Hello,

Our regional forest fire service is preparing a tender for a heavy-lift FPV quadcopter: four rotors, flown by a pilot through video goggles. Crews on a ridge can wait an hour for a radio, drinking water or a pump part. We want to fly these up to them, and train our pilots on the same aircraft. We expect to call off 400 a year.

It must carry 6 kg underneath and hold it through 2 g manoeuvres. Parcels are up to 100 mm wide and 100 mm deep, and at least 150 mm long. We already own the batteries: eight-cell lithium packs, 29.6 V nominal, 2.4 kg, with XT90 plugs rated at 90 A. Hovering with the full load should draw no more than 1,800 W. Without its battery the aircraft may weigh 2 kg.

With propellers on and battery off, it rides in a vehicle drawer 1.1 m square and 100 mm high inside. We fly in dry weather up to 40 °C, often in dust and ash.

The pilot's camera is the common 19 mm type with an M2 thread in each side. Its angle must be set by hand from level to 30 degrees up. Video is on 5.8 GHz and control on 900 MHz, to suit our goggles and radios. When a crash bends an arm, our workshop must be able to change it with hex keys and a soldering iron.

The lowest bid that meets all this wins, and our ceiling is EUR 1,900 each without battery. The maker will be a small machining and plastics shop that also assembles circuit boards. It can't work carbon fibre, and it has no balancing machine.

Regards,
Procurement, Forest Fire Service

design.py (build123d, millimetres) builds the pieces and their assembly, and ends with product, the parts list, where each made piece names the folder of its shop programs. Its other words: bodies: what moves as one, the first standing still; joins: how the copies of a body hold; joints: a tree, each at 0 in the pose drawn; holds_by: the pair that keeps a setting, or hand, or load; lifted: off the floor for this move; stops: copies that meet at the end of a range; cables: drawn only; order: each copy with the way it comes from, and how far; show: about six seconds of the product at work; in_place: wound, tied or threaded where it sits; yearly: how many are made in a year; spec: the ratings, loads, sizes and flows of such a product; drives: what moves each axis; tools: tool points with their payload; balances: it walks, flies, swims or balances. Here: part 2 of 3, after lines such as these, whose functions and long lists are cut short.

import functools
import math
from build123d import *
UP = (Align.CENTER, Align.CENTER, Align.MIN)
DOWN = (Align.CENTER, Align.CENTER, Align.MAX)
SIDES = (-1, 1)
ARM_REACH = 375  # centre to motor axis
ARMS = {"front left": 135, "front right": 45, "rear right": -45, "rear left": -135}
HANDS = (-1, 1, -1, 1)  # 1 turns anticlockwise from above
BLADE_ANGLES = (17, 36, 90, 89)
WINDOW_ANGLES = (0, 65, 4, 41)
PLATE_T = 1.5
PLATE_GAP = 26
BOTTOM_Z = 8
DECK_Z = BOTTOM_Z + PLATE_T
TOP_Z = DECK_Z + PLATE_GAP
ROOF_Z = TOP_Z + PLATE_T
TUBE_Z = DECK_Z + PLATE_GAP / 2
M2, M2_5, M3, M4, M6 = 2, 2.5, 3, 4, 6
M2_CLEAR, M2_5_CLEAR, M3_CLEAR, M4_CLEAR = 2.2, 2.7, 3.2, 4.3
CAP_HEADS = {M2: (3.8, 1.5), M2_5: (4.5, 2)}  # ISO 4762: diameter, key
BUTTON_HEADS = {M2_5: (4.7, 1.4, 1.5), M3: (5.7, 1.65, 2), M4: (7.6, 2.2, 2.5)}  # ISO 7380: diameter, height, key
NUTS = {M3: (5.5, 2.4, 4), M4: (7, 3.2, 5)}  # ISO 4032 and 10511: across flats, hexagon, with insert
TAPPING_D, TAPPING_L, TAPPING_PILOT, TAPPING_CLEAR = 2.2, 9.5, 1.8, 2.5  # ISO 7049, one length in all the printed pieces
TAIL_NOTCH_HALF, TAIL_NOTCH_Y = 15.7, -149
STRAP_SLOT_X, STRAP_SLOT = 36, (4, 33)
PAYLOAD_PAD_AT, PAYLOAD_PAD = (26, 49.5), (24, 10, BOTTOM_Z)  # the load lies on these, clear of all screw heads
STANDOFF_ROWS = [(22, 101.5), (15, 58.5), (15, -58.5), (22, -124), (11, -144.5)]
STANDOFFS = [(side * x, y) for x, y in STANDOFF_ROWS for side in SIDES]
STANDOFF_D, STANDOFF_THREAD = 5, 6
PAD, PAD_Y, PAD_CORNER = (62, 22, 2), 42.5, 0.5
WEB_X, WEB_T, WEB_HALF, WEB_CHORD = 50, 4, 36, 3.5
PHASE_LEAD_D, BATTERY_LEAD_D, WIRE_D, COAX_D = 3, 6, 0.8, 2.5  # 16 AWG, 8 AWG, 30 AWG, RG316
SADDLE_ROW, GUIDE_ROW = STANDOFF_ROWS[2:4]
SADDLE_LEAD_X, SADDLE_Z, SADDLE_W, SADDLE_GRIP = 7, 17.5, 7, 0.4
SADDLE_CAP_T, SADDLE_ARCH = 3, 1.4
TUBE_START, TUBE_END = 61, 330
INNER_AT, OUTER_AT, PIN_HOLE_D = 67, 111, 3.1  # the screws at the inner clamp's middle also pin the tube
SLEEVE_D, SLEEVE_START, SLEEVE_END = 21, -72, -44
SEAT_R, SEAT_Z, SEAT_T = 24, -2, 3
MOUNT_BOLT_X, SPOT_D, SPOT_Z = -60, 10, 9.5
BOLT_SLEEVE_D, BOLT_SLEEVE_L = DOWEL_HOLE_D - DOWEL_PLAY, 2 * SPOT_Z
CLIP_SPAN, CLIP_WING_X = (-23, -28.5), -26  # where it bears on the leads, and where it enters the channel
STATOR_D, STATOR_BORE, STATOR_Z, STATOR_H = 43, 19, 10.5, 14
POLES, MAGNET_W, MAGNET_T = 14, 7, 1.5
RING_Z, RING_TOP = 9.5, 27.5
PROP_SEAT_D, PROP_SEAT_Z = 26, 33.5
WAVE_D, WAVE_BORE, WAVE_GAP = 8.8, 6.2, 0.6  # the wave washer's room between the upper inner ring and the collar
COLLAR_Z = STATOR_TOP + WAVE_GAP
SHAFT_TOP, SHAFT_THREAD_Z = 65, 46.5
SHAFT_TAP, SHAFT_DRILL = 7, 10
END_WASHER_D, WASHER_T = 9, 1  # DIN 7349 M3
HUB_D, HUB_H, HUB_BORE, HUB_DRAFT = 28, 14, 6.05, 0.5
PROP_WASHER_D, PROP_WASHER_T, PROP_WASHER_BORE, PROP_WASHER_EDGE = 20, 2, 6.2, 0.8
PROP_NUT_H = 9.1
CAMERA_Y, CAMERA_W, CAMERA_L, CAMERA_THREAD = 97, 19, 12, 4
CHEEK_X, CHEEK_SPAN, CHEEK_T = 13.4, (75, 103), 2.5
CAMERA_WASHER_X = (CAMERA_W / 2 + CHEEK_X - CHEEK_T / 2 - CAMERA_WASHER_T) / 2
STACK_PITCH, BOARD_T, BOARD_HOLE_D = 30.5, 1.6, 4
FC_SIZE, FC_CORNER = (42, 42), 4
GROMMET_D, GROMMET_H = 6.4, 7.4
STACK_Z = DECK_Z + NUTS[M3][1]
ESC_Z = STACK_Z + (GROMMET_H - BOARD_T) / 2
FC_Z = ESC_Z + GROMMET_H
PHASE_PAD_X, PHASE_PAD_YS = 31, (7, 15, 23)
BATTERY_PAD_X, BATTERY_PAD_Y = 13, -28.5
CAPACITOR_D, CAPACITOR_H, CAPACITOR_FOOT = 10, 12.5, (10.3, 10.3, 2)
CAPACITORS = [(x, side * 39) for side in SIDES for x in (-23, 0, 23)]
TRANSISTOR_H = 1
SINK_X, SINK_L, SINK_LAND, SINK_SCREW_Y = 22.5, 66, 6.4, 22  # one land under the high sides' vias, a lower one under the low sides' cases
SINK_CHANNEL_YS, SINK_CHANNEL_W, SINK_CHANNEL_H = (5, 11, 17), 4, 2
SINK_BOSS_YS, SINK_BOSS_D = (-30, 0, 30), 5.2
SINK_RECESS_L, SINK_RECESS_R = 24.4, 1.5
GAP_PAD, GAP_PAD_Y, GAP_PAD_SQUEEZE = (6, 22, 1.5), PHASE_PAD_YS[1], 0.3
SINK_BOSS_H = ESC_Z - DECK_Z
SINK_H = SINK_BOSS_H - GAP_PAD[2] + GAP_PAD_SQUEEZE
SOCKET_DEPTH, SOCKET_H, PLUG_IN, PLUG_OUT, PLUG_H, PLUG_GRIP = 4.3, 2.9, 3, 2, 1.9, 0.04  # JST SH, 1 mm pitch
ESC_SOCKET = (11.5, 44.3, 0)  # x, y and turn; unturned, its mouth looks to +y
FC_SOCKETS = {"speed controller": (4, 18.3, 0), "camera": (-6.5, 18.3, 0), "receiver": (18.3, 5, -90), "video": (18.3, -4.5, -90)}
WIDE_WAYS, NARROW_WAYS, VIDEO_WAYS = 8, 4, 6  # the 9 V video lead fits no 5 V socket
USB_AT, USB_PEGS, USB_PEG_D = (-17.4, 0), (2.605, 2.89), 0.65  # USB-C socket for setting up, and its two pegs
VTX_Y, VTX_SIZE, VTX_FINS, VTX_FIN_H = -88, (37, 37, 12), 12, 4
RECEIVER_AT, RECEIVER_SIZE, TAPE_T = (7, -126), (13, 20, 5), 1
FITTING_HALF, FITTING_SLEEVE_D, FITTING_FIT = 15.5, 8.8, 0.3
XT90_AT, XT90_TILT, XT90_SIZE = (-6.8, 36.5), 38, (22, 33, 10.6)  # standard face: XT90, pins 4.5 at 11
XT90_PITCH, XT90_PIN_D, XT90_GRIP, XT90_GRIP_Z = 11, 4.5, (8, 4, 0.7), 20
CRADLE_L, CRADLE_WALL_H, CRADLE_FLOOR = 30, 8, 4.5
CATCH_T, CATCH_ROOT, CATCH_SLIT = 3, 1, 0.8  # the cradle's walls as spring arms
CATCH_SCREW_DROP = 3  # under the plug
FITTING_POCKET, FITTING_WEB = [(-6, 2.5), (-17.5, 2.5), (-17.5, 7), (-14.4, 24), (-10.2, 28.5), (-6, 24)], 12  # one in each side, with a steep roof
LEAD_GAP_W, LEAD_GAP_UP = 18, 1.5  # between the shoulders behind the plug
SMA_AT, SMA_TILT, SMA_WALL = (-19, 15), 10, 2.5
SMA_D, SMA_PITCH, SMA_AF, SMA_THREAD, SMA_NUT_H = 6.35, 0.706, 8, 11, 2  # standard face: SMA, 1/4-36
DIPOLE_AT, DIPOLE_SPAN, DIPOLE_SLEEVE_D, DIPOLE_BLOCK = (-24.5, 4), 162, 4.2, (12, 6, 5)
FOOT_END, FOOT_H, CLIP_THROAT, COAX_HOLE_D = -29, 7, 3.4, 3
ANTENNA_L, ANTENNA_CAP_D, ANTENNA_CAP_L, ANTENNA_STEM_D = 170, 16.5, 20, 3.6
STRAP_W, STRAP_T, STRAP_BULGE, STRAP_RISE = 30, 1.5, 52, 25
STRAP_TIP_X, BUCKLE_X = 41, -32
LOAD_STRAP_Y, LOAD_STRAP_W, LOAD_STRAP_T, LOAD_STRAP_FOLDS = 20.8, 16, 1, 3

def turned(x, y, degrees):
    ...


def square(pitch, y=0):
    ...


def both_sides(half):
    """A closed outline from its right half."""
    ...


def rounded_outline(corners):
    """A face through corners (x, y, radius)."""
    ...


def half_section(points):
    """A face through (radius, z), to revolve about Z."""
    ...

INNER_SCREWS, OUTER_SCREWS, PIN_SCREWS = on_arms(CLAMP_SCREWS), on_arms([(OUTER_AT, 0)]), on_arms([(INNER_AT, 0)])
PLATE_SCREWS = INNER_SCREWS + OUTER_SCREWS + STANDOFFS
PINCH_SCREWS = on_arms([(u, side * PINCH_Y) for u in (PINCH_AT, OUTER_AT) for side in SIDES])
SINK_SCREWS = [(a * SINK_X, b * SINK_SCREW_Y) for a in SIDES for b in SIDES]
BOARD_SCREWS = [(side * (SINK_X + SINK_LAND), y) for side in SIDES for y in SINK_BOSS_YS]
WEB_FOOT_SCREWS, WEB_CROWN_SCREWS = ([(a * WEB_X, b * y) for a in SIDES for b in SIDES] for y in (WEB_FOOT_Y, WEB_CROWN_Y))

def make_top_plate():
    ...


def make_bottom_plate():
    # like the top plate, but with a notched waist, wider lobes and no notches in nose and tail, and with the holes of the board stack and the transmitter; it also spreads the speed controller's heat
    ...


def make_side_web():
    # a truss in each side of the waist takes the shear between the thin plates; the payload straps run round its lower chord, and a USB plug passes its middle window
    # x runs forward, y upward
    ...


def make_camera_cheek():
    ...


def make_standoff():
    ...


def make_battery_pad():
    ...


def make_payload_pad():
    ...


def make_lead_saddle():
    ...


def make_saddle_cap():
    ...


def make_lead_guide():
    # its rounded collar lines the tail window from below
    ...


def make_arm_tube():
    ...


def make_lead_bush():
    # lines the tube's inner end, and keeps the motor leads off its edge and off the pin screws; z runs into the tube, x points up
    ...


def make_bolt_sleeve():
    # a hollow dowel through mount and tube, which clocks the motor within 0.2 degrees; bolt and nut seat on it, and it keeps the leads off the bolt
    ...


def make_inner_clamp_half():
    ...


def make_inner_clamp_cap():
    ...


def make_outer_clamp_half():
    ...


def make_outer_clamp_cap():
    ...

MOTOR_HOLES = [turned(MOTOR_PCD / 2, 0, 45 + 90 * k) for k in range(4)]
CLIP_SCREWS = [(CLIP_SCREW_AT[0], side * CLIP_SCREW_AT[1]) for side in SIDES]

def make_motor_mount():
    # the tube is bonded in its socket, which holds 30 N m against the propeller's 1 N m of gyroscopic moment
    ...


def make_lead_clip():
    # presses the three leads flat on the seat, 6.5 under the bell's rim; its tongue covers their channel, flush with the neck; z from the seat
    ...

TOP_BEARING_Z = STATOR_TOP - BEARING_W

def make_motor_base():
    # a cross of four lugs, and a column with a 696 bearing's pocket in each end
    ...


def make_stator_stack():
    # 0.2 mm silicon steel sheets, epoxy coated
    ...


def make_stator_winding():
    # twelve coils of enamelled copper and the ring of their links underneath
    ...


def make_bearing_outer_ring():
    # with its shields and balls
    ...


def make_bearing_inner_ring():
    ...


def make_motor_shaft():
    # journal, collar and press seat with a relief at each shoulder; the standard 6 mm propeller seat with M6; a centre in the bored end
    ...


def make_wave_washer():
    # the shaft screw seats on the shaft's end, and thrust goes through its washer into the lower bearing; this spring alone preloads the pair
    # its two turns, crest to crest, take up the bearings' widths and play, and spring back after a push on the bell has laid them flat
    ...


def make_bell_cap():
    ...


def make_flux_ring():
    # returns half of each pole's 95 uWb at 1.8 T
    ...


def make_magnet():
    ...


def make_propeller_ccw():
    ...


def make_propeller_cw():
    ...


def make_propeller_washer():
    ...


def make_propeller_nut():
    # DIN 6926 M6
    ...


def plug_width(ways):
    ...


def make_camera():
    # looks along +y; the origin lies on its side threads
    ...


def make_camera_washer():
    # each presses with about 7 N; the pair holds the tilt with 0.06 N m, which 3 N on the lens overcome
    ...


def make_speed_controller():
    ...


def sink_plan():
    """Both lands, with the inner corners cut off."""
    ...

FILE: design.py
def make_heat_sink():
    # screwed to the bottom plate under each row of transistors, with air channels across; the origin lies under the higher land
    # the board is screwed down on three bosses, whose height squeezes the pads by a fifth with about 45 N a side
    with BuildPart() as sink:
        extrude(sink_plan(), SINK_H)
        with BuildSketch(Plane.XY.offset(SINK_H)):
            with Locations([(1.5 * SINK_LAND, side * GAP_PAD_Y) for side in SIDES]):
                RectangleRounded(2 * SINK_LAND, SINK_RECESS_L, SINK_RECESS_R)
        extrude(amount=-TRANSISTOR_H, mode=Mode.SUBTRACT)
        with Locations([(0, side * y) for side in SIDES for y in SINK_CHANNEL_YS]):
            Box(4 * SINK_LAND, SINK_CHANNEL_W, SINK_CHANNEL_H, align=UP, mode=Mode.SUBTRACT)
        with Locations([(SINK_LAND, y) for y in SINK_BOSS_YS]):
            Cylinder(SINK_BOSS_D / 2, SINK_BOSS_H, align=UP)
            Hole(M2_5 / 2)
        with GridLocations(0, 2 * SINK_SCREW_Y, 1, 2):
            Hole(M3 / 2)
    return sink.part


def make_thermal_pad():
    with BuildPart() as pad:
        Box(*GAP_PAD, align=UP)
    return pad.part


def make_flight_controller():
    with BuildPart() as board:
        with BuildSketch():
            RectangleRounded(*FC_SIZE, FC_CORNER)
        extrude(amount=BOARD_T)
        with Locations(square(STACK_PITCH)):
            Hole(BOARD_HOLE_D / 2)
        with Locations([(USB_AT[0] + USB_PEGS[0], side * USB_PEGS[1]) for side in SIDES]):
            Hole(USB_PEG_D / 2)
    return board.part


def make_grommet():
    with BuildPart() as grommet:
        Cylinder(GROMMET_D / 2, GROMMET_H, align=UP)
        chamfer(grommet.edges().filter_by(GeomType.CIRCLE), 0.6)
        with Locations((0, 0, GROMMET_H / 2)):
            Cylinder(GROMMET_D, BOARD_T, mode=Mode.SUBTRACT)
            Cylinder(BOARD_HOLE_D / 2, BOARD_T)
        Hole(M3 / 2)
    return grommet.part


def make_socket(ways):
    with BuildPart() as socket:
        Box(plug_width(ways) + 1, SOCKET_DEPTH, SOCKET_H, align=UP)
        with Locations((0, SOCKET_DEPTH / 2, SOCKET_H / 2)):
            Box(plug_width(ways), 2 * PLUG_IN, PLUG_H, mode=Mode.SUBTRACT)
    return socket.part


def make_plug(ways):
    # the origin lies in the mouth of its socket
    with BuildPart() as plug:
        Box(plug_width(ways) + PLUG_GRIP, PLUG_IN, PLUG_H + PLUG_GRIP, align=(Align.CENTER, Align.MAX, Align.CENTER))
        Box(plug_width(ways) + 0.8, PLUG_OUT, PLUG_H + 0.6, align=(Align.CENTER, Align.MIN, Align.CENTER))
    return plug.part


def make_capacitor():
    # surface-mount can on its plastic foot
    with BuildPart() as capacitor:
        Cylinder(CAPACITOR_D / 2, CAPACITOR_H, align=UP)
        fillet(capacitor.edges().sort_by(Axis.Z)[-1], 0.5)
        Box(*CAPACITOR_FOOT, align=UP)
    return capacitor.part


VTX_PORT_Z, VTX_SOCKET_Y = 5, 6


def make_video_transmitter():
    # finned case with M3 threads on the 30.5 mm square, an MMCX socket on the left and a JST SH socket on the right
    w, l, h = VTX_SIZE
    with BuildPart() as unit:
        with BuildSketch():
            RectangleRounded(w, l, 2)
        extrude(amount=h)
        with Locations((0, 0, h)), GridLocations(0, (l - 1) / VTX_FINS, 1, VTX_FINS):
            Box(w, 1.8, VTX_FIN_H, align=DOWN, mode=Mode.SUBTRACT)
        with Locations(square(STACK_PITCH)):
            Cylinder(M3 / 2, STANDOFF_THREAD, align=UP, mode=Mode.SUBTRACT)
        with Locations((-w / 2, 0, VTX_PORT_Z)):
            Cylinder(2, 5, rotation=(0, -90, 0), align=UP)
        with Locations((w / 2, VTX_SOCKET_Y, VTX_PORT_Z)):
            Box(2 * PLUG_IN, plug_width(VIDEO_WAYS), PLUG_H, mode=Mode.SUBTRACT)
    return unit.part


def make_receiver():
    with BuildPart() as unit:
        Box(*RECEIVER_SIZE, align=UP)
        fillet(unit.edges().filter_by(Axis.Y), 1.2)
        with Locations((0, RECEIVER_SIZE[1] / 2, RECEIVER_SIZE[2] / 2)):
            Box(plug_width(NARROW_WAYS), 2 * PLUG_IN, PLUG_H, mode=Mode.SUBTRACT)
    return unit.part


def make_receiver_tape():
    with BuildPart() as tape:
        Box(RECEIVER_SIZE[0] - 2, RECEIVER_SIZE[1] - 2, TAPE_T, align=UP)
    return tape.part


# ======== Tail

def tilted(at, tilt):
    """A place in the tail fitting whose z points to the rear and upward by tilt, and whose y is up."""
    return Location((0, *at), (90 - tilt, 0, 0))


XT90_PLACE, SMA_PLACE = tilted(XT90_AT, XT90_TILT), tilted(SMA_AT, SMA_TILT)
CATCH_X = (XT90_SIZE[0] + FITTING_FIT) / 2 + CATCH_T
CATCH_SCREWS = [XT90_PLACE * Location((side * CATCH_X, -XT90_SIZE[2] / 2 - CATCH_SCREW_DROP, XT90_GRIP_Z), (0, side * 90, 0)) for side in SIDES]


def make_tail_fitting():
    # slips over the last two standoffs, and holds the battery plug, the antenna jack and the dipole
    def beside(place, up, along):
        point = (place * Pos(0, up, along)).position
        return point.Y, point.Z

    width, _, thick = XT90_SIZE
    deck, front = -thick / 2, TAIL_NOTCH_Y - STANDOFF_ROWS[-1][1] - 0.4
    height = PLATE_GAP - FITTING_FIT
    lip = deck + CRADLE_WALL_H
    wall_foot = (SMA_AT[0] - (SMA_AT[1] - FOOT_H) * math.tan(math.radians(SMA_TILT)), FOOT_H)
    with BuildPart() as fitting:
        with BuildSketch(Plane.YZ):
            with BuildLine():
                Polyline((-1, 0), (-1, height), (front, height), (front, beside(XT90_PLACE, lip, 0)[1] - 0.4), beside(XT90_PLACE, lip, 0), beside(XT90_PLACE, lip, CRADLE_L),
                         beside(XT90_PLACE, deck - CRADLE_FLOOR, CRADLE_L), beside(SMA_PLACE, 12, 0), wall_foot, (FOOT_END, FOOT_H), (FOOT_END, 0), close=True)
            make_face()
        extrude(amount=FITTING_HALF, both=True)
        with GridLocations(2 * STANDOFF_ROWS[-1][0], 0, 2, 1):
            Cylinder(FITTING_SLEEVE_D / 2, height, align=UP)
            Hole((STANDOFF_D + FITTING_FIT) / 2)
        for side in SIDES:
            with BuildSketch(Plane.YZ.offset(side * FITTING_WEB / 2)):
                Polygon(FITTING_POCKET, align=None)
            extrude(amount=FITTING_HALF, dir=(side, 0, 0), mode=Mode.SUBTRACT)
        # cradle: shoulders take the push of plugging in; each wall is slit free of the floor, and its square barb springs into a finger grip
        onward = (Align.CENTER, Align.MIN, Align.MIN)
        with Locations(XT90_PLACE):
            with Locations((0, deck, -FITTING_FIT / 2)):
                Box(width + FITTING_FIT, thick, 2 * CRADLE_L, align=onward, mode=Mode.SUBTRACT)
            with Locations((0, deck + LEAD_GAP_UP, -thick)):
                Box(LEAD_GAP_W, thick, thick, align=onward, mode=Mode.SUBTRACT)
            with Locations((0, deck - thick, CATCH_ROOT)):
                with GridLocations(width + FITTING_FIT - CATCH_SLIT, 0, 2, 1):
                    Box(CATCH_SLIT, thick, CRADLE_L, align=onward, mode=Mode.SUBTRACT)
                with GridLocations(2 * CATCH_X + width, 0, 2, 1):
                    Box(width, 2 * thick, CRADLE_L, align=onward, mode=Mode.SUBTRACT)
        grip_l, grip_h, grip_deep = XT90_GRIP
        with BuildSketch(Plane(XT90_PLACE).offset(XT90_GRIP_Z)):
            for side in SIDES:
                wall, tip, edge = side * (width + FITTING_FIT) / 2, side * (width / 2 - grip_deep), (grip_h - FITTING_FIT) / 2
                with BuildLine():
                    Polyline((wall, -edge), (tip, -edge), (tip, edge / 3), (wall, edge), close=True)
                make_face()
        extrude(amount=(grip_l - FITTING_FIT) / 2, both=True)
        # a screw under the plug draws each wall against it, so that the barbs can't give
        with Locations(CATCH_SCREWS):
            CounterBoreHole(TAPPING_PILOT / 2, TAPPING_CLEAR / 2, CATCH_T + CATCH_SLIT / 2, TAPPING_L + 1.5)
        # the jack's hole, and a tunnel with a steep roof that keeps its hexagon from turning
        flat = (SMA_AF + 0.3) / 2
        corner = flat * math.tan(math.radians(30))
        with BuildSketch(Plane(SMA_PLACE).offset(-SMA_WALL)):
            Polygon((0, -2 * corner), (flat, -corner), (flat, corner), (0, corner + flat), (-flat, corner), (-flat, -corner), align=None)
        extrude(amount=-25, mode=Mode.SUBTRACT)
        with Locations(SMA_PLACE):
            Hole(6.6 / 2, 2 * SMA_WALL)
        # clips and pocket for the dipole, and the way of its lead
        with BuildSketch(Plane.YZ):
            with Locations(DIPOLE_AT):
                Circle((DIPOLE_SLEEVE_D + 0.1) / 2)
                Rectangle(CLIP_THROAT, FOOT_H - DIPOLE_AT[1], align=(Align.CENTER, Align.MIN))
        extrude(amount=FITTING_HALF, both=True, mode=Mode.SUBTRACT)
        with Locations((0, DIPOLE_AT[0] - 1, DIPOLE_AT[1] - DIPOLE_BLOCK[2] / 2)):
            Box(DIPOLE_BLOCK[0] + 0.4, DIPOLE_BLOCK[1] + 2.2, FOOT_H, align=UP, mode=Mode.SUBTRACT)
        with Locations((0, DIPOLE_AT[0], DIPOLE_AT[1] - 1)):
            Cylinder(COAX_HOLE_D / 2, -FOOT_END, rotation=(-90, 0, 0), align=UP, mode=Mode.SUBTRACT)
    return fitting.part


def make_power_plug():
    # XT90 male with its cover; z runs from the leads to the mouth
    width, length, thick = XT90_SIZE
    grip_l, grip_h, grip_deep = XT90_GRIP
    with BuildPart() as plug:
        with BuildSketch() as shell:
            Rectangle(width, thick)
            chamfer(shell.vertices().group_by(Axis.X)[0], 2.2)
            fillet(shell.vertices().group_by(Axis.X)[-1], 1)
        extrude(amount=length)
        with BuildSketch(Plane.XY.offset(length)) as mouth:
            Rectangle(width - 2.4, thick - 2.4)
            chamfer(mouth.vertices().group_by(Axis.X)[0], 1.5)
        extrude(amount=-10, mode=Mode.SUBTRACT)
        with Locations((0, 0, XT90_GRIP_Z)), GridLocations(width, 0, 2, 1):
            Box(2 * grip_deep, grip_h, grip_l, mode=Mode.SUBTRACT)
    return plug.part


def make_power_pin():
    with BuildPart() as pin:
        Cylinder(XT90_PIN_D / 2, 9, align=UP)
        fillet(pin.edges().sort_by(Axis.Z)[-1], 1)
        with Locations((0, 0, 9)):
            Box(XT90_PIN_D, 0.4, 6, align=DOWN, mode=Mode.SUBTRACT)
    return pin.part


JACK_BACK = SMA_WALL + 10


def make_antenna_jack():
    # z = 0 is the outside of the fitting's wall
    with BuildPart() as jack:
        with BuildSketch(Plane.XY.offset(-SMA_WALL)):
            RegularPolygon(SMA_AF / 2, 6, major_radius=False, rotation=30)
        extrude(amount=-2)
        with Locations((0, 0, -SMA_WALL)):
            Cylinder(SMA_D / 2, SMA_THREAD, align=UP)
            Cylinder(2, JACK_BACK - SMA_WALL, align=DOWN)
    return jack.part


def make_jack_nut():
    with BuildPart() as nut:
        with BuildSketch():
            RegularPolygon(SMA_AF / 2, 6, major_radius=False)
        extrude(amount=SMA_NUT_H)
        Hole(SMA_D / 2)
    return nut.part


ANTENNA_THREAD = 4.5


def make_video_antenna():
    # SMA nut, shrink sleeve, semi-rigid stem and cap
    stem, cap, start = ANTENNA_STEM_D / 2, ANTENNA_CAP_D / 2, ANTENNA_L - ANTENNA_CAP_L
    with BuildPart() as antenna:
        revolve(half_section([(0, 0), (3.9, 0), (3.9, 9), (2.4, 9), (2.4, 25), (stem, 26), (stem, start), (3.5, start + 2), (cap, start + 4.5), (cap - 0.7, ANTENNA_L - 0.8),
                              (cap - 1.5, ANTENNA_L), (0, ANTENNA_L)]), Axis.Z)
        with BuildSketch():
            RegularPolygon(SMA_AF / 2, 6, major_radius=False)
        extrude(amount=6)
        Cylinder(SMA_D / 2, ANTENNA_THREAD, align=UP, mode=Mode.SUBTRACT)
    return antenna.part


def make_receiver_antenna():
    tip, sleeve = DIPOLE_SPAN / 2, DIPOLE_SLEEVE_D / 2
    arm = [(21, sleeve), (23, 1.1), (tip - 16, 1.1), (tip - 13, 1.9), (tip - 1, 1.9), (tip, 1), (tip, 0)]
    with BuildPart() as antenna:
        with BuildSketch():
            with BuildLine():
                Polyline(both_sides(arm), close=True)
            make_face()
        revolve(axis=Axis.X)
        Box(*DIPOLE_BLOCK)
    return antenna.part


# ======== Straps

BUCKLE_BAR, BUCKLE_PITCH = 2, 7
BUCKLE_Z = STRAP_RISE - STRAP_T / 2


def make_battery_strap():
    # z from the top plate's upper face
    # sewn round the buckle's left bar; down through one slot, under the plate, up through the other, round the right bar and back on itself
    def loop(out):
        """Corners of the long run, out from its inner face."""
        slot, under, side, top = STRAP_SLOT_X - STRAP_SLOT[0] / 2 + out, -PLATE_T - out, STRAP_BULGE - STRAP_T + out, STRAP_RISE - 2 * STRAP_T + out
        half = [(slot, under, 0.1 + out), (slot, 3 + STRAP_T - out, 3.5 - out), (side, 3 + STRAP_T - out, 8 + out), (side, top, 8 + out)]
        return [(-x, z, r) for x, z, r in half[::-1]] + half

    eye = BUCKLE_BAR / 2 + STRAP_T
    bars = [(BUCKLE_X + side * BUCKLE_PITCH / 2, BUCKLE_Z) for side in SIDES]
    with BuildPart() as strap:
        with BuildSketch(Plane.XZ):
            add(rounded_outline(loop(STRAP_T)))
            add(rounded_outline(loop(0)), mode=Mode.SUBTRACT)
            with Locations((BUCKLE_X, BUCKLE_Z)):
                Rectangle(BUCKLE_PITCH, 4 * eye, mode=Mode.SUBTRACT)
            with Locations((bars[1][0], STRAP_RISE - STRAP_T)):
                Rectangle(STRAP_TIP_X - bars[1][0], STRAP_T, align=(Align.MIN, Align.MIN))
            with Locations((bars[0][0], STRAP_RISE - STRAP_T)):
                Rectangle(7, STRAP_T, align=(Align.MAX, Align.MIN))
            with Locations(bars):
                Circle(eye)
        extrude(amount=STRAP_W / 2, both=True)
        with BuildSketch(Plane.XY.offset(STRAP_RISE - STRAP_T)):
            with Locations((STRAP_TIP_X - STRAP_W / 2, 0)):
                Rectangle(STRAP_W, STRAP_W + 2, align=(Align.MIN, Align.CENTER))
                Circle(STRAP_W / 2 - 0.01, mode=Mode.SUBTRACT)
        extrude(amount=STRAP_T, mode=Mode.SUBTRACT)
        with BuildSketch(Plane.XY.offset(BUCKLE_Z)):
            with Locations((BUCKLE_X, 0)):
                RectangleRounded(BUCKLE_PITCH + BUCKLE_BAR, STRAP_W + 3 * BUCKLE_BAR, 1.5 * BUCKLE_BAR)
                RectangleRounded(BUCKLE_PITCH - BUCKLE_BAR, STRAP_W + BUCKLE_BAR, BUCKLE_BAR / 2, mode=Mode.SUBTRACT)
        extrude(amount=BUCKLE_BAR / 2, both=True)
    return strap.part


def make_payload_strap():
    # passes round the load; each end runs up inside a web, outboard of the pads, over its lower chord and back onto the strap; without a load the ends lie folded
    # loads from 45 wide and 110 long lie on all four pads; at 2 g each strap needs 30 N up to 104 wide and 80 N at 150, and the hand on its end half as much; z from the webs' lower edge
    under = -PLATE_T - BUTTON_HEADS[M3][1] - LOAD_STRAP_T - 0.1
    back = under - 0.2

    def loop(out):
        """Corners, out from the inner face."""
        inside, outside, over = WEB_X - WEB_T / 2 - out, WEB_X + WEB_T / 2 + out, WEB_CHORD + out
        return both_sides([(outside, back - out, 2 + out), (outside, over, 0.1 + out), (inside, over, 0.1 + out), (inside, under + out, 2 - out)])

    with BuildPart() as strap:
        with BuildSketch(Plane.XZ):
            add(rounded_outline(loop(LOAD_STRAP_T)))
            add(rounded_outline(loop(0)), mode=Mode.SUBTRACT)
            with Locations((0, back - LOAD_STRAP_T * (1 + LOAD_STRAP_FOLDS / 2))):
                SlotOverall(2 * WEB_X, LOAD_STRAP_FOLDS * LOAD_STRAP_T)
        extrude(amount=LOAD_STRAP_W / 2, both=True)
    return strap.part


# ======== Standard parts

def make_button_screw(d, length):
    head_d, head_h, key = BUTTON_HEADS[d]
    with BuildPart() as screw:
        with BuildSketch(Plane.XZ):
            with BuildLine():
                Polyline((0.62 * key, head_h), (0, head_h), (0, -length), (0.38 * d, -length), (d / 2, 0.12 * d - length), (d / 2, 0), (head_d / 2, 0), (head_d / 2, 0.15 * head_h))
                RadiusArc((head_d / 2, 0.15 * head_h), (0.62 * key, head_h), -0.55 * head_d)
            make_face()
        revolve(axis=Axis.Z)
        with BuildSketch(Plane.XY.offset(head_h)):
            RegularPolygon(key / 2, 6, major_radius=False)
        extrude(amount=-0.6 * head_h, mode=Mode.SUBTRACT)
    return screw.part


def make_cap_screw(d, length):
    head_d, key = CAP_HEADS[d]
    with BuildPart() as screw:
        Cylinder(d / 2, length, align=DOWN)
        Cylinder(head_d / 2, d, align=UP)
        with BuildSketch(Plane.XY.offset(d)):
            RegularPolygon(key / 2, 6, major_radius=False)
        extrude(amount=-0.55 * d, mode=Mode.SUBTRACT)
    return screw.part


def make_tapping_screw():
    # ISO 7049 pan head
    with BuildPart() as screw:
        Cylinder(2.1, 1.8, align=UP)
        fillet(screw.edges().sort_by(Axis.Z)[-1], 0.8)
        Cylinder(TAPPING_D / 2, TAPPING_L, align=DOWN)
        with Locations((0, 0, 1.8)), PolarLocations(0, 2, angular_range=180):
            Box(2, 0.5, 1, align=DOWN, mode=Mode.SUBTRACT)
    return screw.part


def make_nut(d, locking):
    flats, hexagon, height = NUTS[d]
    with BuildPart() as nut:
        with BuildSketch():
            RegularPolygon(flats / 2, 6, major_radius=False)
        extrude(amount=hexagon)
        if locking:
            with Locations((0, 0, hexagon)):
                Cone(0.47 * flats, 0.4 * flats, height - hexagon, align=UP)
        Hole(d / 2)
    return nut.part


def make_shaft_washer():
    with BuildPart() as washer:
        Cylinder(END_WASHER_D / 2, WASHER_T, align=UP)
        Hole(M3_CLEAR / 2)
    return washer.part


# ======== Places

FLIP, DECK = Rot(180, 0, 0), Pos(0, 0, DECK_Z)
ARM_PLACES = [Location((0, 0, TUBE_Z), (0, 0, angle)) for angle in ARMS.values()]
MOUNT_PLACES = [arm * Pos(ARM_REACH, 0, 0) for arm in ARM_PLACES]
MOTOR_PLACES = [mount * Pos(0, 0, SEAT_Z) for mount in MOUNT_PLACES]
BELL_PLACES = [Location(motor.position, (0, 0, angle)) for motor, angle in zip(MOTOR_PLACES, WINDOW_ANGLES)]
PROP_PLACES = [Location(motor.position + Vector(0, 0, PROP_SEAT_Z), (0, 0, angle)) for motor, angle in zip(MOTOR_PLACES, BLADE_ANGLES)]
LOWER, UPPER = Pos(0, 0, -PLATE_GAP / 2), FLIP * Pos(0, 0, -PLATE_GAP / 2)
SINK_PLACES = [Rot(0, 0, turn) * Pos(SINK_X, 0, DECK_Z) for turn in (0, 180)]
SADDLE_PLACE, GUIDE_PLACE = (DECK * Pos(0, y, 0) for _, y in (SADDLE_ROW, GUIDE_ROW))
CAMERA_PLACE = Pos(0, CAMERA_Y, TUBE_Z)
FITTING_PLACE = Pos(0, STANDOFF_ROWS[-1][1], DECK_Z)
MOUTH = Pos(0, SOCKET_DEPTH / 2, SOCKET_H / 2)
ESC_SOCKET_PLACE = Location((*ESC_SOCKET[:2], ESC_Z + BOARD_T), (0, 0, ESC_SOCKET[2]))
FC_SOCKET_PLACES = [Location((x, y, FC_Z + BOARD_T), (0, 0, turn)) for x, y, turn in FC_SOCKETS.values()]
WIDE_SOCKETS, NARROW_SOCKETS, VIDEO_SOCKET = [ESC_SOCKET_PLACE, FC_SOCKET_PLACES[0]], FC_SOCKET_PLACES[1:3], FC_SOCKET_PLACES[3]
WIDE_PLUGS = [socket * MOUTH for socket in WIDE_SOCKETS]
NARROW_PLUGS = [socket * MOUTH for socket in NARROW_SOCKETS] + [
    CAMERA_PLACE * Location((0, -CAMERA_L / 2, 0), (0, 0, 180)),
    Pos(RECEIVER_AT[0], RECEIVER_AT[1] + RECEIVER_SIZE[1] / 2, DECK_Z + TAPE_T + RECEIVER_SIZE[2] / 2)]
VIDEO_PLUGS = [VIDEO_SOCKET * MOUTH, Location((VTX_SIZE[0] / 2, VTX_Y + VTX_SOCKET_Y, DECK_Z + VTX_PORT_Z), (0, 0, -90))]

if __name__ == "__main__":
    tube, mount, standoff, cheek = make_arm_tube(), make_motor_mount(), make_standoff(), make_camera_cheek()
    inner_half, inner_cap, outer_half, outer_cap = make_inner_clamp_half(), make_inner_clamp_cap(), make_outer_clamp_half(), make_outer_clamp_cap()
    bush, sleeve, pad, payload_pad = make_lead_bush(), make_bolt_sleeve(), make_battery_pad(), make_payload_pad()

    web, clip, payload_strap = make_side_web(), make_lead_clip(), make_payload_strap()
    sink, thermal_pad, capacitor = make_heat_sink(), make_thermal_pad(), make_capacitor()
    base, stack, winding, shaft = make_motor_base(), make_stator_stack(), make_stator_winding(), make_motor_shaft()
    outer_ring, inner_ring, wave_washer, shaft_washer = make_bearing_outer_ring(), make_bearing_inner_ring(), make_wave_washer(), make_shaft_washer()
    cap, flux_ring, magnet = make_bell_cap(), make_flux_ring(), make_magnet()
    ccw, cw, prop_washer, prop_nut = make_propeller_ccw(), make_propeller_cw(), make_propeller_washer(), make_propeller_nut()
    m3x5, m3x6, m3x8, m3x25 = (make_button_screw(M3, length) for length in (5, 6, 8, 25))
    m4x8, m4x25 = (make_button_screw(M4, length) for length in (8, 25))
    m3_nut, m3_lock_nut, m4_lock_nut = make_nut(M3, False), make_nut(M3, True), make_nut(M4, True)
    m2_5x6, pinch_screw, camera_screw = make_button_screw(M2_5, 6), make_cap_screw(M2_5, 20), make_cap_screw(M2, 8)
    tapping_screw = make_tapping_screw()
    grommet, camera_washer, power_pin = make_grommet(), make_camera_washer(), make_power_pin()
    wide_socket, narrow_socket, video_socket = (make_socket(ways) for ways in (WIDE_WAYS, NARROW_WAYS, VIDEO_WAYS))
    wide_plug, narrow_plug, video_plug = (make_plug(ways) for ways in (WIDE_WAYS, NARROW_WAYS, VIDEO_WAYS))
    outward = [CAMERA_PLACE * Rot(0, side * 90, 0) for side in SIDES]

    assembly = Compound(children=[
        Pos(0, 0, BOTTOM_Z) * make_bottom_plate(),  # Bottom plate-1
        Pos(0, 0, TOP_Z) * make_top_plate(),  # Top plate-1
        *[Pos(x, y, DECK_Z) * standoff for x, y in STANDOFFS],  # Standoff
        *[DECK * Pos(side * WEB_X - WEB_T / 2, 0, 0) * Plane.YZ.location * web for side in SIDES],  # Side web
        *[Pos(x, y, BOTTOM_Z) * FLIP * m2_5x6 for x, y in WEB_FOOT_SCREWS],  # Web foot screw
        *[Pos(x, y, ROOF_Z) * m2_5x6 for x, y in WEB_CROWN_SCREWS],  # Web crown screw
        *[arm * Pos(INNER_AT, 0, 0) * LOWER * inner_half for arm in ARM_PLACES],  # Inner clamp half
        *[arm * Pos(INNER_AT, 0, 0) * UPPER * inner_cap for arm in ARM_PLACES],  # Inner clamp cap
        *[arm * Pos(OUTER_AT, 0, 0) * LOWER * outer_half for arm in ARM_PLACES],  # Outer clamp half
        *[arm * Pos(OUTER_AT, 0, 0) * UPPER * outer_cap for arm in ARM_PLACES],  # Outer clamp cap
        *[Pos(x, y, BOTTOM_Z) * FLIP * m3x6 for x, y in PLATE_SCREWS],  # Bottom screw
        *[Pos(x, y, ROOF_Z) * m3x6 for x, y in PLATE_SCREWS],  # Top screw
        *[Pos(x, y, 0) * face * m3x8 for face in (Pos(0, 0, BOTTOM_Z) * FLIP, Pos(0, 0, ROOF_Z)) for x, y in PIN_SCREWS],  # Pin screw
        *[Pos(x, y, BOTTOM_Z) * FLIP * pinch_screw for x, y in PINCH_SCREWS],  # Pinch screw
        *[arm * Pos(TUBE_START, 0, 0) * tube for arm in ARM_PLACES],  # Arm tube
        *[arm * Plane((TUBE_START, 0, 0), (0, 0, 1), (1, 0, 0)).location * bush for arm in ARM_PLACES],  # Lead bush
        *[place * Pos(MOUNT_BOLT_X, 0, BOLT_SLEEVE_L / 2) * FLIP * sleeve for place in MOUNT_PLACES],  # Bolt sleeve
        *[place * mount for place in MOUNT_PLACES],  # Motor mount
        *[place * Pos(MOUNT_BOLT_X, 0, SPOT_Z) * m4x25 for place in MOUNT_PLACES],  # Mount bolt
        *[place * Pos(MOUNT_BOLT_X, 0, -SPOT_Z) * FLIP * m4_lock_nut for place in MOUNT_PLACES],  # Mount nut
        *[place * clip for place in MOTOR_PLACES],  # Lead clip
        *[place * Pos(x, y, -SEAT_T) * FLIP * tapping_screw for place in MOTOR_PLACES for x, y in CLIP_SCREWS],  # Clip screw
        *[place * Pos(x, y, -SEAT_T) * FLIP * m4x8 for place in MOTOR_PLACES for x, y in MOTOR_HOLES],  # Motor screw
        *[place * base for place in MOTOR_PLACES],  # Motor base
        *[place * Pos(0, 0, STATOR_Z) * stack for place in MOTOR_PLACES],  # Stator stack
        *[place * Pos(0, 0, STATOR_Z) * winding for place in MOTOR_PLACES],  # Stator winding
        *[place * Pos(0, 0, z) * outer_ring for z in (0, TOP_BEARING_Z) for place in MOTOR_PLACES],  # Bearing outer ring
        *[place * Pos(0, 0, z) * inner_ring for z in (0, TOP_BEARING_Z) for place in MOTOR_PLACES],  # Bearing inner ring
        *[place * Pos(0, 0, COLLAR_Z - WAVE_GAP / 2) * wave_washer for place in BELL_PLACES],  # Wave washer
        *[place * shaft for place in BELL_PLACES],  # Motor shaft
        *[place * cap for place in BELL_PLACES],  # Bell cap
        *[place * Pos(0, 0, RING_Z) * flux_ring for place in BELL_PLACES],  # Flux ring
        *[place * Location((0, 0, STATOR_Z), (0, 0, k * 360 / POLES)) * magnet for place in BELL_PLACES for k in range(POLES)],  # Magnet
        *[place * FLIP * shaft_washer for place in BELL_PLACES],  # Shaft washer
        *[place * Pos(0, 0, -WASHER_T) * FLIP * m3x6 for place in BELL_PLACES],  # Shaft screw
        *[place * cw for place, hand in zip(PROP_PLACES, HANDS) if hand < 0],  # Propeller CW
        *[place * ccw for place, hand in zip(PROP_PLACES, HANDS) if hand > 0],  # Propeller CCW
        *[place * Pos(0, 0, HUB_H) * prop_washer for place in PROP_PLACES],  # Propeller washer
        *[place * Pos(0, 0, HUB_H + PROP_WASHER_T) * prop_nut for place in PROP_PLACES],  # Propeller nut
        *[CAMERA_PLACE * Pos(side * CHEEK_X - CHEEK_T / 2, 0, 0) * Plane.YZ.location * cheek for side in SIDES],  # Camera cheek
        CAMERA_PLACE * make_camera(),  # Camera-1
        *[place * Pos(0, 0, CAMERA_WASHER_X) * camera_washer for place in outward],  # Camera washer
        *[place * Pos(0, 0, CHEEK_X + CHEEK_T / 2) * camera_screw for place in outward],  # Camera screw
        *[Pos(x, y, BOTTOM_Z) * FLIP * m3x25 for x, y in square(STACK_PITCH)],  # Stack screw
        *[Pos(x, y, DECK_Z) * m3_nut for x, y in square(STACK_PITCH)],  # Stack nut
        *[Pos(x, y, STACK_Z + k * GROMMET_H) * grommet for k in range(2) for x, y in square(STACK_PITCH)],  # Grommet
        *[Pos(x, y, STACK_Z + 2 * GROMMET_H) * m3_lock_nut for x, y in square(STACK_PITCH)],  # Stack lock nut
        Pos(0, 0, ESC_Z) * make_speed_controller(),  # Speed controller-1
        Pos(0, 0, FC_Z) * make_flight_controller(),  # Flight controller-1
        *[place * wide_socket for place in WIDE_SOCKETS],  # Wide socket
        *[place * narrow_socket for place in NARROW_SOCKETS],  # Narrow socket
        VIDEO_SOCKET * video_socket,  # Video socket-1
        *[place * wide_plug for place in WIDE_PLUGS],  # Wide plug
        *[place * narrow_plug for place in NARROW_PLUGS],  # Narrow plug
        *[place * video_plug for place in VIDEO_PLUGS],  # Video plug
        *[Pos(x, y, ESC_Z + BOARD_T) * capacitor for x, y in CAPACITORS],  # Capacitor
        *[place * sink for place in SINK_PLACES],  # Heat sink
        *[place * Pos(k * SINK_LAND, side * GAP_PAD_Y, SINK_H - k * TRANSISTOR_H) * thermal_pad for place in SINK_PLACES for k in range(2) for side in SIDES],  # Thermal pad
        *[Pos(x, y, BOTTOM_Z) * FLIP * m3x5 for x, y in SINK_SCREWS],  # Sink screw
        *[Pos(x, y, ESC_Z + BOARD_T) * m2_5x6 for x, y in BOARD_SCREWS],  # Board screw
        SADDLE_PLACE * make_lead_saddle(),  # Lead saddle-1
        SADDLE_PLACE * Pos(0, 0, SADDLE_Z) * make_saddle_cap(),  # Saddle cap-1
        SADDLE_PLACE * Pos(0, 0, SADDLE_Z + SADDLE_CAP_T) * tapping_screw,  # Saddle screw-1
        GUIDE_PLACE * make_lead_guide(),  # Lead guide-1
        Pos(0, VTX_Y, DECK_Z) * make_video_transmitter(),  # Video transmitter-1
        *[Pos(x, y, BOTTOM_Z) * FLIP * m3x6 for x, y in square(STACK_PITCH, VTX_Y)],  # Transmitter screw
        Pos(*RECEIVER_AT, DECK_Z) * make_receiver_tape(),  # Receiver tape-1
        Pos(*RECEIVER_AT, DECK_Z + TAPE_T) * make_receiver(),  # Receiver-1
        FITTING_PLACE * make_tail_fitting(),  # Tail fitting-1
        FITTING_PLACE * XT90_PLACE * make_power_plug(),  # Power plug-1
        *[FITTING_PLACE * XT90_PLACE * Pos(side * XT90_PITCH / 2, 0, XT90_SIZE[1] - 10) * power_pin for side in SIDES],  # Power pin
        *[FITTING_PLACE * place * tapping_screw for place in CATCH_SCREWS],  # Cradle screw
        FITTING_PLACE * SMA_PLACE * make_antenna_jack(),  # Antenna jack-1
        FITTING_PLACE * SMA_PLACE * make_jack_nut(),  # Jack nut-1
        FITTING_PLACE * SMA_PLACE * Pos(0, 0, SMA_THREAD - SMA_WALL - ANTENNA_THREAD) * make_video_antenna(),  # Video antenna-1
        FITTING_PLACE * Pos(0, *DIPOLE_AT) * make_receiver_antenna(),  # Receiver antenna-1
        *[Pos(0, side * PAD_Y, ROOF_Z) * pad for side in SIDES],  # Battery pad
        *[Pos(a * PAYLOAD_PAD_AT[0], b * PAYLOAD_PAD_AT[1], 0) * payload_pad for a in SIDES for b in SIDES],  # Payload pad
        *[DECK * Pos(0, side * LOAD_STRAP_Y, 0) * payload_strap for side in SIDES],  # Payload strap
        Pos(0, 0, ROOF_Z) * make_battery_strap(),  # Battery strap-1
    ])


# ======== Cables

def way(place, *stops, body="frame"):
    """Points of a cable from (x, y, z, heading x, y, z) in the coordinates of a place."""
    turn = Rot(*place.orientation)
    return [[body, list((place * Pos(stop[:3])).position), list((turn * Pos(stop[3:])).position)] for stop in stops]


def phase_lead(arm, mount, k):
    """From the winding down under the clip, through the mount and the tube, past the bolt's sleeve and through the bush, to the k-th pad of its corner of the speed controller."""
    sx, sy = (math.copysign(1, v) for v in (mount.position.X, mount.position.Y))
    side = -sx * sy  # toward the waist
    spread, lying = side * (k - 1) * (PHASE_LEAD_D + 0.05), SEAT_Z + PHASE_LEAD_D / 2
    gathered = ((-2.6, 1.1), (0, 3.2), (2.6, 1.1))[k]
    beside, bundled = ((-4.7, 0), (4.6, 1.6), (4.6, -1.6))[k], ((-1.9, 0), (1, 1.6), (1, -1.6))[k]
    run = [(u, side * v, z, -1, 0, 0) for u, (v, z) in ((ARM_REACH + MOUNT_BOLT_X, beside), (280, bundled), (OUTER_AT, bundled), (TUBE_START, bundled))]
    pad_y, pad_z = PHASE_PAD_YS[2 - k], ESC_Z + BOARD_T + PHASE_LEAD_D / 2
    swing = [[], [(36, 26, pad_z + 3.5, -0.3, -1, -0.3)], [(39.5, 26, pad_z + 0.8, -0.1, -1, -0.1)]][k]
    return {"d": PHASE_LEAD_D, "finish": "black silicone", "through": (
        way(mount, (-12.7, spread, SEAT_Z + STATOR_Z - 3.9, -1, 0, -1.3), *[(x, spread, lying, -1, 0, 0) for x in CLIP_SPAN],
            (SLEEVE_END + 1, side * gathered[0], gathered[1], -1, 0, 0))
        + way(arm, *run)
        + way(Pos(), *[(sx * x, sy * y, z, sx * a, sy * b, c) for x, y, z, a, b, c in swing + [(PHASE_PAD_X, pad_y, pad_z, -0.6, -1, 0)]]))}


def battery_lead(side):
    """From its pad between the capacitors, through the saddle and over the transmitter, up through the guide in the tail window into the plug."""
    x, pad_z = side * XT90_PITCH / 2, SINK_BOSS_H + BOARD_T + BATTERY_LEAD_D / 2
    return {"d": BATTERY_LEAD_D, "finish": "black silicone", "through": way(
        DECK, (side * BATTERY_PAD_X, BATTERY_PAD_Y, pad_z, -side * 0.15, -1, 0.25), *[(side * SADDLE_LEAD_X, SADDLE_ROW[1] - end * SADDLE_W / 2, SADDLE_Z, 0, -1, 0) for end in SIDES],
        (3.5 + side * 4.3, VTX_Y, SADDLE_Z, 0, -1, 0), (2 + side * 4.9, -102.6, SADDLE_Z, -0.1, -1, 0), (x + 0.3, -119.6, 25.1, -0.05, -1, 1.15),
        (x, -132.1, 32, 0, -1, 0.15), (x, -142.4, 32.65, 0, -1, 0.15))
        + way(FITTING_PLACE * XT90_PLACE, (x, 0, 0, 0, 0, 1))}


def from_plug(plug, body="frame"):
    return way(plug, (0, PLUG_OUT, 0, 0, 1, 0), body=body)


def into_plug(plug, body="frame"):
    return way(plug, (0, PLUG_OUT, 0, 0, -1, 0), body=body)


def ribbon(ways, middle, across=None):
    """Wires side by side at the plugs' pitch."""
    def shifted(body, point, heading, by):
        return [body, list(Vector(point) + (across or Vector(heading[1], -heading[0]).normalized()) * by), heading]

    return [{"d": WIRE_D, "finish": "black silicone", "through": [shifted(*stop, k - (ways - 1) / 2) for stop in middle]} for k in range(ways)]


PIGTAIL_BEND = (-48.5, -91.5, VTX_PORT_Z + 1, -1, -0.9, 0.1)

# Rails
#   VBAT 29.6 V (8 cells, 33.6 V full), 50 to 60 A in loaded hover, 132 A at full throttle: XT90 plug, two 8 AWG leads, speed controller
#     the drivers measure the rail and give the motors 29.6 V at most; after 3 s the flight controller holds the current to the plug's 90 A, by all four throttles alike
#     their over-current inputs act on a short only: at 228 A in all, 205 at the lowest threshold, above the 168 A that a full pack can drive through the motors
#     six capacitors bear 22 A of ripple at 24 kHz and 125 C, and more when cooler; a loaded hover gives them 23 A at 75 C
#     two surge diodes keep the rail under the drivers' 48 V up to 110 A of braking
#   12 V for the gates: a regulator in each driver chip
#   9 V 2 A: converter on the flight controller, for the video transmitter
#   5 V 2 A: converter on the flight controller, for the camera and the receiver
#   3.3 V: one converter on the speed controller for its four driver chips, one regulator on the flight controller for processor, gyro and barometer
# Loads
#   each motor: six MOSFETs and an STSPIN32F0A on the speed controller, three 16 AWG leads; no brake or encoder, the idle phase gives the rotor's angle
#     21 A in its leads in loaded hover, 27 at rated torque, 38 at full throttle; a rotor whose zero crossings stop is switched off
#     the leads are soldered to pads on the board's edges, which an iron reaches through the waist when an arm is changed; a side web comes out sideways after its four screws
#   speed controller to flight controller: eight-way lead with VBAT, ground, current, telemetry and four throttle signals
#   camera and receiver: a four-way lead each to the flight controller; video transmitter: a six-way lead with 9 V and ground doubled; each antenna on its coaxial lead
#   stop: disarming by radio and the failsafe on loss of the link take the throttle signals away; the XT90 plug isolates
#   as on all such aircraft there is no fuse, which would drop it from the air; the shunts report the current. The battery is the pilot's and isn't drawn
CABLES = [
    *[phase_lead(arm, mount, k) for arm, mount in zip(ARM_PLACES, MOUNT_PLACES) for k in range(3)],
    *[battery_lead(side) for side in SIDES],
    *ribbon(WIDE_WAYS, from_plug(WIDE_PLUGS[0]) + way(Pos(), (11.3, 53, FC_Z + 0.4, 0, 0, 1), (11, 46, FC_Z + 5.4, 0, -1, 0), (10.5, 35, FC_Z + 5, -0.15, -1, 0)) + into_plug(WIDE_PLUGS[1]), Vector(1, 0)),
    *ribbon(NARROW_WAYS, from_plug(NARROW_PLUGS[0]) + way(DECK, (-9, 39, 18.5, 0, 1, 0.15), (-3, 60, 20.5, 0.2, 1, 0), (0, 74, 8.5, 0, 1, 0)) + into_plug(NARROW_PLUGS[2], "camera")),
    *ribbon(VIDEO_WAYS, from_plug(VIDEO_PLUGS[0]) + way(DECK, (28.5, -12, 17.5, 0, -1, 0.1), (25, -39, 21.5, 0, -1, 0), (26, -58, 14.5, 0.1, -1, -0.6), (28, -75, 6.5, 0, -1, -0.2))
            + into_plug(VIDEO_PLUGS[1])),
    *ribbon(NARROW_WAYS, from_plug(NARROW_PLUGS[1]) + way(DECK, (33, -8, 20.5, 0, -1, 0.1), (26, -39, 23.5, -0.1, -1, 0), (24, -60, 18.5, -0.05, -1, -0.25), (24, -102, 7.5, 0, -1, -0.2), (14.2, -108.8, 4.5, -1, 0, -0.1))
            + into_plug(NARROW_PLUGS[3])),
    {"d": 3.2, "finish": "black rubber", "through": way(DECK, (-VTX_SIZE[0] / 2 - 5, VTX_Y, VTX_PORT_Z, -1, 0, 0), (-39, VTX_Y, VTX_PORT_Z, -1, 0, 0), PIGTAIL_BEND)},
    {"d": COAX_D, "finish": "#3c46b4 plastic", "through": way(DECK, PIGTAIL_BEND, (-50.2, -104, VTX_PORT_Z + 2, 0.6, -1, 0.1), (-31, -113.5, 8.5, 1, -0.25, 0), (-11, -122, 8.5, 0.8, -0.8, 0), (0, -141, 10.7, 0, -1, 0.18))
     + way(FITTING_PLACE * SMA_PLACE, (0, 0, -JACK_BACK, 0, 0, 1))},
    {"d": 1.2, "finish": "black plastic", "through": way(Pos(), (RECEIVER_AT[0] - 3, RECEIVER_AT[1] - RECEIVER_SIZE[1] / 2, DECK_Z + 3, 0, -1, 0))
     + way(FITTING_PLACE, (0, -1, DIPOLE_AT[1] - 1, 0, -1, 0), (0, DIPOLE_AT[0] + DIPOLE_BLOCK[1] / 2, DIPOLE_AT[1] - 1, 0, -1, 0))},
]


# ======== Product

def copies(name, first, count=1):
    return [f"{name}-{first + k}" for k in range(count)]


def made(name, material, finish, **more):
    return {name: {"folder": name.lower().replace(" ", "_"), "material": material, "finish": finish, **more}}


def bought(name, what, finish=None, grams=None, **more):
    return {name: {"bought": what, **({"finish": finish} if finish else {}), **({"grams": grams} if grams else {}), **more}}


def thread(d, pitch, start, end, male=False):
    return {"male": male, "d": d, "pitch": pitch, "from": list(start), "to": list(end)}


def put(names, side, travel=40):
    return {"put": [names] if isinstance(names, str) else names, "from": list(side), "travel": travel}


ABOVE, BELOW = (0, 0, 1), (0, 0, -1)
LAMINATE, ALLOY, BLACK, SCREW_BLACK = "phenolic laminate", "aluminium 6061-T6", "black anodised", "blackened steel"
STRONG_ALLOY, CARBON, CARBON_GREY, NYLON_BLACK = "aluminium 7075-T6", "#45454b plastic", "#45454b anodised", "#1e1d22 plastic"
STATOR, BOARD_SOCKET = "wound stator 4314, 12 teeth of 15 turns, delta, 360 rpm/V, 8S 40 A", "JST SH socket, {} ways"
STRAP, XT90 = "hook-and-loop battery strap 30 x 400 with buckle", "XT90 plug, male, 90 A"
PROPELLERS = ["Propeller CW-1", "Propeller CCW-1", "Propeller CW-2", "Propeller CCW-2"]
ROTORS = [f"{name} rotor" for name in ARMS]
NUMBERS = range(1, len(ARMS) + 1)
ESC_PARTS, FC_PARTS = ["Wide socket-1", *copies("Capacitor", 1, len(CAPACITORS))], ["Wide socket-2", *copies("Narrow socket", 1, 2), "Video socket-1"]
PLUGS = copies("Wide plug", 1, 2) + copies("Narrow plug", 1, 4) + copies("Video plug", 1, 2)
PLUGGED = [*copies("Wide socket", 1, 2), *copies("Narrow socket", 1, 2), "Camera-1", "Receiver-1", "Video socket-1", "Video transmitter-1"]
# The winding (0.026 N m/A; 0.08 ohm and 65 uH between two leads) suits the propeller to the rail: with 22 degrees of advance, full throttle at 29.6 V is 7,600 rpm, 48 N, 1.0 N m
# and 33 A from the pack; the peak torque, in speeding up, takes 46 A in the leads. A hover at 10 kg takes 5,450 rpm, 0.52 N m and 21 A of each motor
RATED_TORQUE, PEAK_TORQUE, PEAK_RPM, PEAK_THRUST, PAYLOAD_KG = 0.7, 1.2, 7600, 48, 6
VOLTS, RATED_AMPS, FULL_PACK_AMPS = 29.6, 27, 168


def magnets(n):
    return copies("Magnet", POLES * (n - 1) + 1, POLES)


def bearing(n):
    return [f"Bearing outer ring-{n}", f"Bearing inner ring-{n}"]


def outward_way(n):
    return (*turned(1, 0, list(ARMS.values())[n - 1]), 0)


def arm_steps(n):
    """Bell, motor and arm, each built aside."""
    inward = [-v for v in outward_way(n)]
    return [
        {"group": f"bell {n}", "steps": [{"put": [f"Bell cap-{n}"]}, put(f"Motor shaft-{n}", BELOW, 45), put(f"Flux ring-{n}", BELOW, 10), put(magnets(n), BELOW, 20),
                                         put(f"Wave washer-{n}", BELOW, 30)]},
        {"group": f"motor {n}", "steps": [
            {"put": [f"Motor base-{n}"]}, put(bearing(n), BELOW, 10), put(bearing(n + 4), ABOVE, 10),
            put([f"Stator stack-{n}", f"Stator winding-{n}"], ABOVE, 20), put(f"@bell {n}", ABOVE, 30), put(f"Shaft washer-{n}", BELOW, 10), put(f"Shaft screw-{n}", BELOW, 10)]},
        {"group": f"tube {n}", "steps": [{"put": [f"Arm tube-{n}"]}, put(f"Lead bush-{n}", inward, 15)]},
        # the epoxy cures with the dowel in; then the leads are fed through, laid under the clip and drawn taut as the motor comes down
        {"group": f"arm {n}", "steps": [
            {"put": [f"Motor mount-{n}"]}, put(f"@tube {n}", inward, 35), put(f"Bolt sleeve-{n}", ABOVE, 25), put(f"Mount bolt-{n}", ABOVE, 30), put(f"Mount nut-{n}", BELOW, 10),
            put(f"Lead clip-{n}", ABOVE, 15), put(f"@motor {n}", ABOVE, 20), put(copies("Motor screw", 4 * n - 3, 4) + copies("Clip screw", 2 * n - 1, 2), BELOW, 15)]}]


def mouth_way(plug):
    return list((Rot(*plug.orientation) * Pos(0, 1, 0)).position)


def tail_way(place, x, y, z):
    return list((Rot(*place.orientation) * Pos(x, y, z)).position)


product = {
    "name": "Heavy-lift FPV quadcopter",
    "yearly": 400,
    "pieces": {
        **made("Bottom plate", STRONG_ALLOY, CARBON_GREY),
        **made("Top plate", STRONG_ALLOY, CARBON_GREY),
        **made("Side web", ALLOY, BLACK),
        **made("Camera cheek", LAMINATE, CARBON),
        **made("Arm tube", STRONG_ALLOY, BLACK),
        **made("Standoff", ALLOY, BLACK),
        **made("Inner clamp half", ALLOY, BLACK),
        **made("Inner clamp cap", ALLOY, BLACK),
        **made("Outer clamp half", ALLOY, BLACK),
        **made("Outer clamp cap", ALLOY, BLACK),
        **made("Lead bush", "PA12", NYLON_BLACK),
        **made("Lead clip", "PA12", "#2c2b31 plastic"),
        **made("Lead saddle", "PA12", NYLON_BLACK),
        **made("Saddle cap", "PA12", NYLON_BLACK),
        **made("Lead guide", "PA12", NYLON_BLACK),
        **made("Bolt sleeve", STRONG_ALLOY, BLACK),
        **made("Heat sink", ALLOY, BLACK),
        **made("Motor mount", ALLOY, BLACK),
        **made("Motor base", ALLOY, BLACK),
        **made("Motor shaft", "stainless steel 420", "stainless steel",
               threads=[thread(M6, 1, (0, 0, SHAFT_TOP), (0, 0, SHAFT_THREAD_Z), male=True), thread(M3, 0.5, (0, 0, 0), (0, 0, SHAFT_TAP))]),
        **made("Bell cap", STRONG_ALLOY, BLACK),
        **made("Flux ring", "mild steel S235", SCREW_BLACK),
        **made("Propeller CW", "PA6-GF30", NYLON_BLACK),
        **made("Propeller CCW", "PA6-GF30", NYLON_BLACK),
        **made("Propeller washer", ALLOY, BLACK),
        **made("Tail fitting", "PETG", "#7fd03a plastic"),
        **made("Battery pad", "rubber EPDM", "#202026 rubber"),
        **made("Payload pad", "rubber EPDM", "#202026 rubber"),
        **made("Camera washer", "foam", "black foam"),
        **made("Speed controller", "FR4", "black plastic"),
        **made("Flight controller", "FR4", "black plastic"),
        **bought("Stator stack", STATOR, "#3f6b45 paint", 55, material="electrical steel"),
        **bought("Stator winding", STATOR, "#2e1c14 paint", 30, material="copper"),
        **bought("Magnet", "arc magnet N48SH 14 x 7 x 1.5", "nickel", 1.1, material="neodymium"),
        **bought("Bearing outer ring", "BEARING 696"),
        **bought("Bearing inner ring", "BEARING 696"),
        **bought("Wave washer", "bearing wave spring washer 6.2 x 8.8 x 0.2, two turns of 2.5 waves, free height 1.2, 20 N at 0.6", "stainless steel", 0.1, material="spring steel", flexible=True),
        **bought("Shaft washer", "heavy washer DIN 7349 M3, 9 x 1", "zinc steel", 0.4, material="steel"),
        **bought("Shaft screw", "ISO7380 M3x6"),
        **bought("Propeller nut", "flanged lock nut DIN 6926 M6", SCREW_BLACK, 3.6, material="steel", threads=[thread(M6, 1, (0, 0, 0), (0, 0, PROP_NUT_H))]),
        **bought("Motor screw", "ISO7380 M4x8", SCREW_BLACK),
        **bought("Mount bolt", "ISO7380 M4x25", SCREW_BLACK),
        **bought("Mount nut", "ISO10511 M4"),
        **bought("Pinch screw", "ISO4762 M2.5x20", SCREW_BLACK),
        **bought("Pin screw", "ISO7380 M3x8", SCREW_BLACK),
        **bought("Top screw", "ISO7380 M3x6", SCREW_BLACK),
        **bought("Bottom screw", "ISO7380 M3x6", SCREW_BLACK),
        **bought("Transmitter screw", "ISO7380 M3x6", SCREW_BLACK),
        **bought("Sink screw", "ISO7380 M3x5", SCREW_BLACK),
        **bought("Board screw", "ISO7380 M2.5x6", SCREW_BLACK),
        **bought("Web foot screw", "ISO7380 M2.5x6", SCREW_BLACK),
        **bought("Web crown screw", "ISO7380 M2.5x6", SCREW_BLACK),
        **bought("Clip screw", "TAPPING 2.2x9.5", SCREW_BLACK),
        **bought("Saddle screw", "TAPPING 2.2x9.5", SCREW_BLACK),
        **bought("Cradle screw", "TAPPING 2.2x9.5", SCREW_BLACK),
        **bought("Stack screw", "ISO7380 M3x25", SCREW_BLACK),
        **bought("Stack nut", "ISO4032 M3"),
        **bought("Stack lock nut", "ISO10511 M3"),
        **bought("Camera screw", "ISO4762 M2x8", SCREW_BLACK),
        **bought("Grommet", "silicone grommet M3 for a 4 mm hole", "#d8452c rubber", 0.2, material="silicone"),
        **bought("Camera", "FPV camera 19 mm, 5 V 0.6 W", "black plastic", 9,
                 threads=[thread(M2, 0.4, (side * CAMERA_W / 2, 0, 0), (side * (CAMERA_W / 2 - CAMERA_THREAD), 0, 0)) for side in SIDES]),
        **bought("Wide socket", BOARD_SOCKET.format(WIDE_WAYS), "white plastic", 0.2),
        **bought("Narrow socket", BOARD_SOCKET.format(NARROW_WAYS), "white plastic", 0.1),
        **bought("Video socket", BOARD_SOCKET.format(VIDEO_WAYS), "white plastic", 0.15),
        **bought("Wide plug", f"JST SH plug, {WIDE_WAYS} ways", "white plastic", 0.1),
        **bought("Narrow plug", f"JST SH plug, {NARROW_WAYS} ways", "white plastic", 0.1),
        **bought("Video plug", f"JST SH plug, {VIDEO_WAYS} ways", "white plastic", 0.1),
        **bought("Capacitor", "hybrid polymer capacitor 150 uF 50 V, 4.6 A ripple, 125 C, 10 x 12.5", "aluminium", 1.6),
        **bought("Thermal pad", "thermal gap pad 6 W/mK, 1.5 mm, self-adhesive", "grey rubber", 0.6, material="silicone"),
        **bought("Video transmitter", "video transmitter 5.8 GHz with heat sink, 9 V 8 W", "#3a3a40 paint", 23, material="aluminium",
                 threads=[thread(M3, 0.5, (x, y, 0), (x, y, STANDOFF_THREAD)) for x, y in square(STACK_PITCH)]),
        **bought("Receiver", "radio receiver 900 MHz in shrink sleeve, 5 V 0.5 W", "black plastic", 2),
        **bought("Receiver tape", "double-sided foam tape 1 mm", "grey foam", 0.1, material="foam"),
        **bought("Power plug", XT90, "#f6d232 plastic", 5, material="PA6"),
        **bought("Power pin", XT90, "gold", 1.1, material="brass"),
        **bought("Antenna jack", "SMA bulkhead jack on its MMCX pigtail", "gold", 3, material="brass",
                 threads=[thread(SMA_D, SMA_PITCH, (0, 0, -SMA_WALL), (0, 0, SMA_THREAD - SMA_WALL), male=True)]),
        **bought("Jack nut", "SMA panel nut 1/4-36", "gold", 0.4, material="brass", threads=[thread(SMA_D, SMA_PITCH, (0, 0, 0), (0, 0, SMA_NUT_H))]),
        **bought("Video antenna", "video antenna 5.8 GHz, SMA, 170 mm", "black plastic", 11, threads=[thread(SMA_D, SMA_PITCH, (0, 0, 0), (0, 0, ANTENNA_THREAD))]),
        **bought("Receiver antenna", "T dipole antenna 900 MHz", "black plastic", 3, material="TPE"),
        **bought("Battery strap", STRAP, "#19191d fabric", 11, material="fabric"),
        **bought("Payload strap", "woven back-to-back hook-and-loop strap 16 x 550", "#19191d fabric", 6.5, material="fabric"),
    },
    "bodies": {
        "frame": ["Bottom plate-1"],
        **{rotor: [f"{name}-{n}" for name in ("Motor shaft", "Wave washer", "Bell cap", "Flux ring", "Shaft washer", "Shaft screw", "Propeller washer", "Propeller nut", "Bearing inner ring")]
           + [f"Bearing inner ring-{n + 4}", PROPELLERS[n - 1], *magnets(n)] for n, rotor in zip(NUMBERS, ROTORS)},
        "camera": ["Camera-1", *copies("Camera screw", 1, 2), *copies("Camera washer", 1, 2), "Narrow plug-3"],
    },
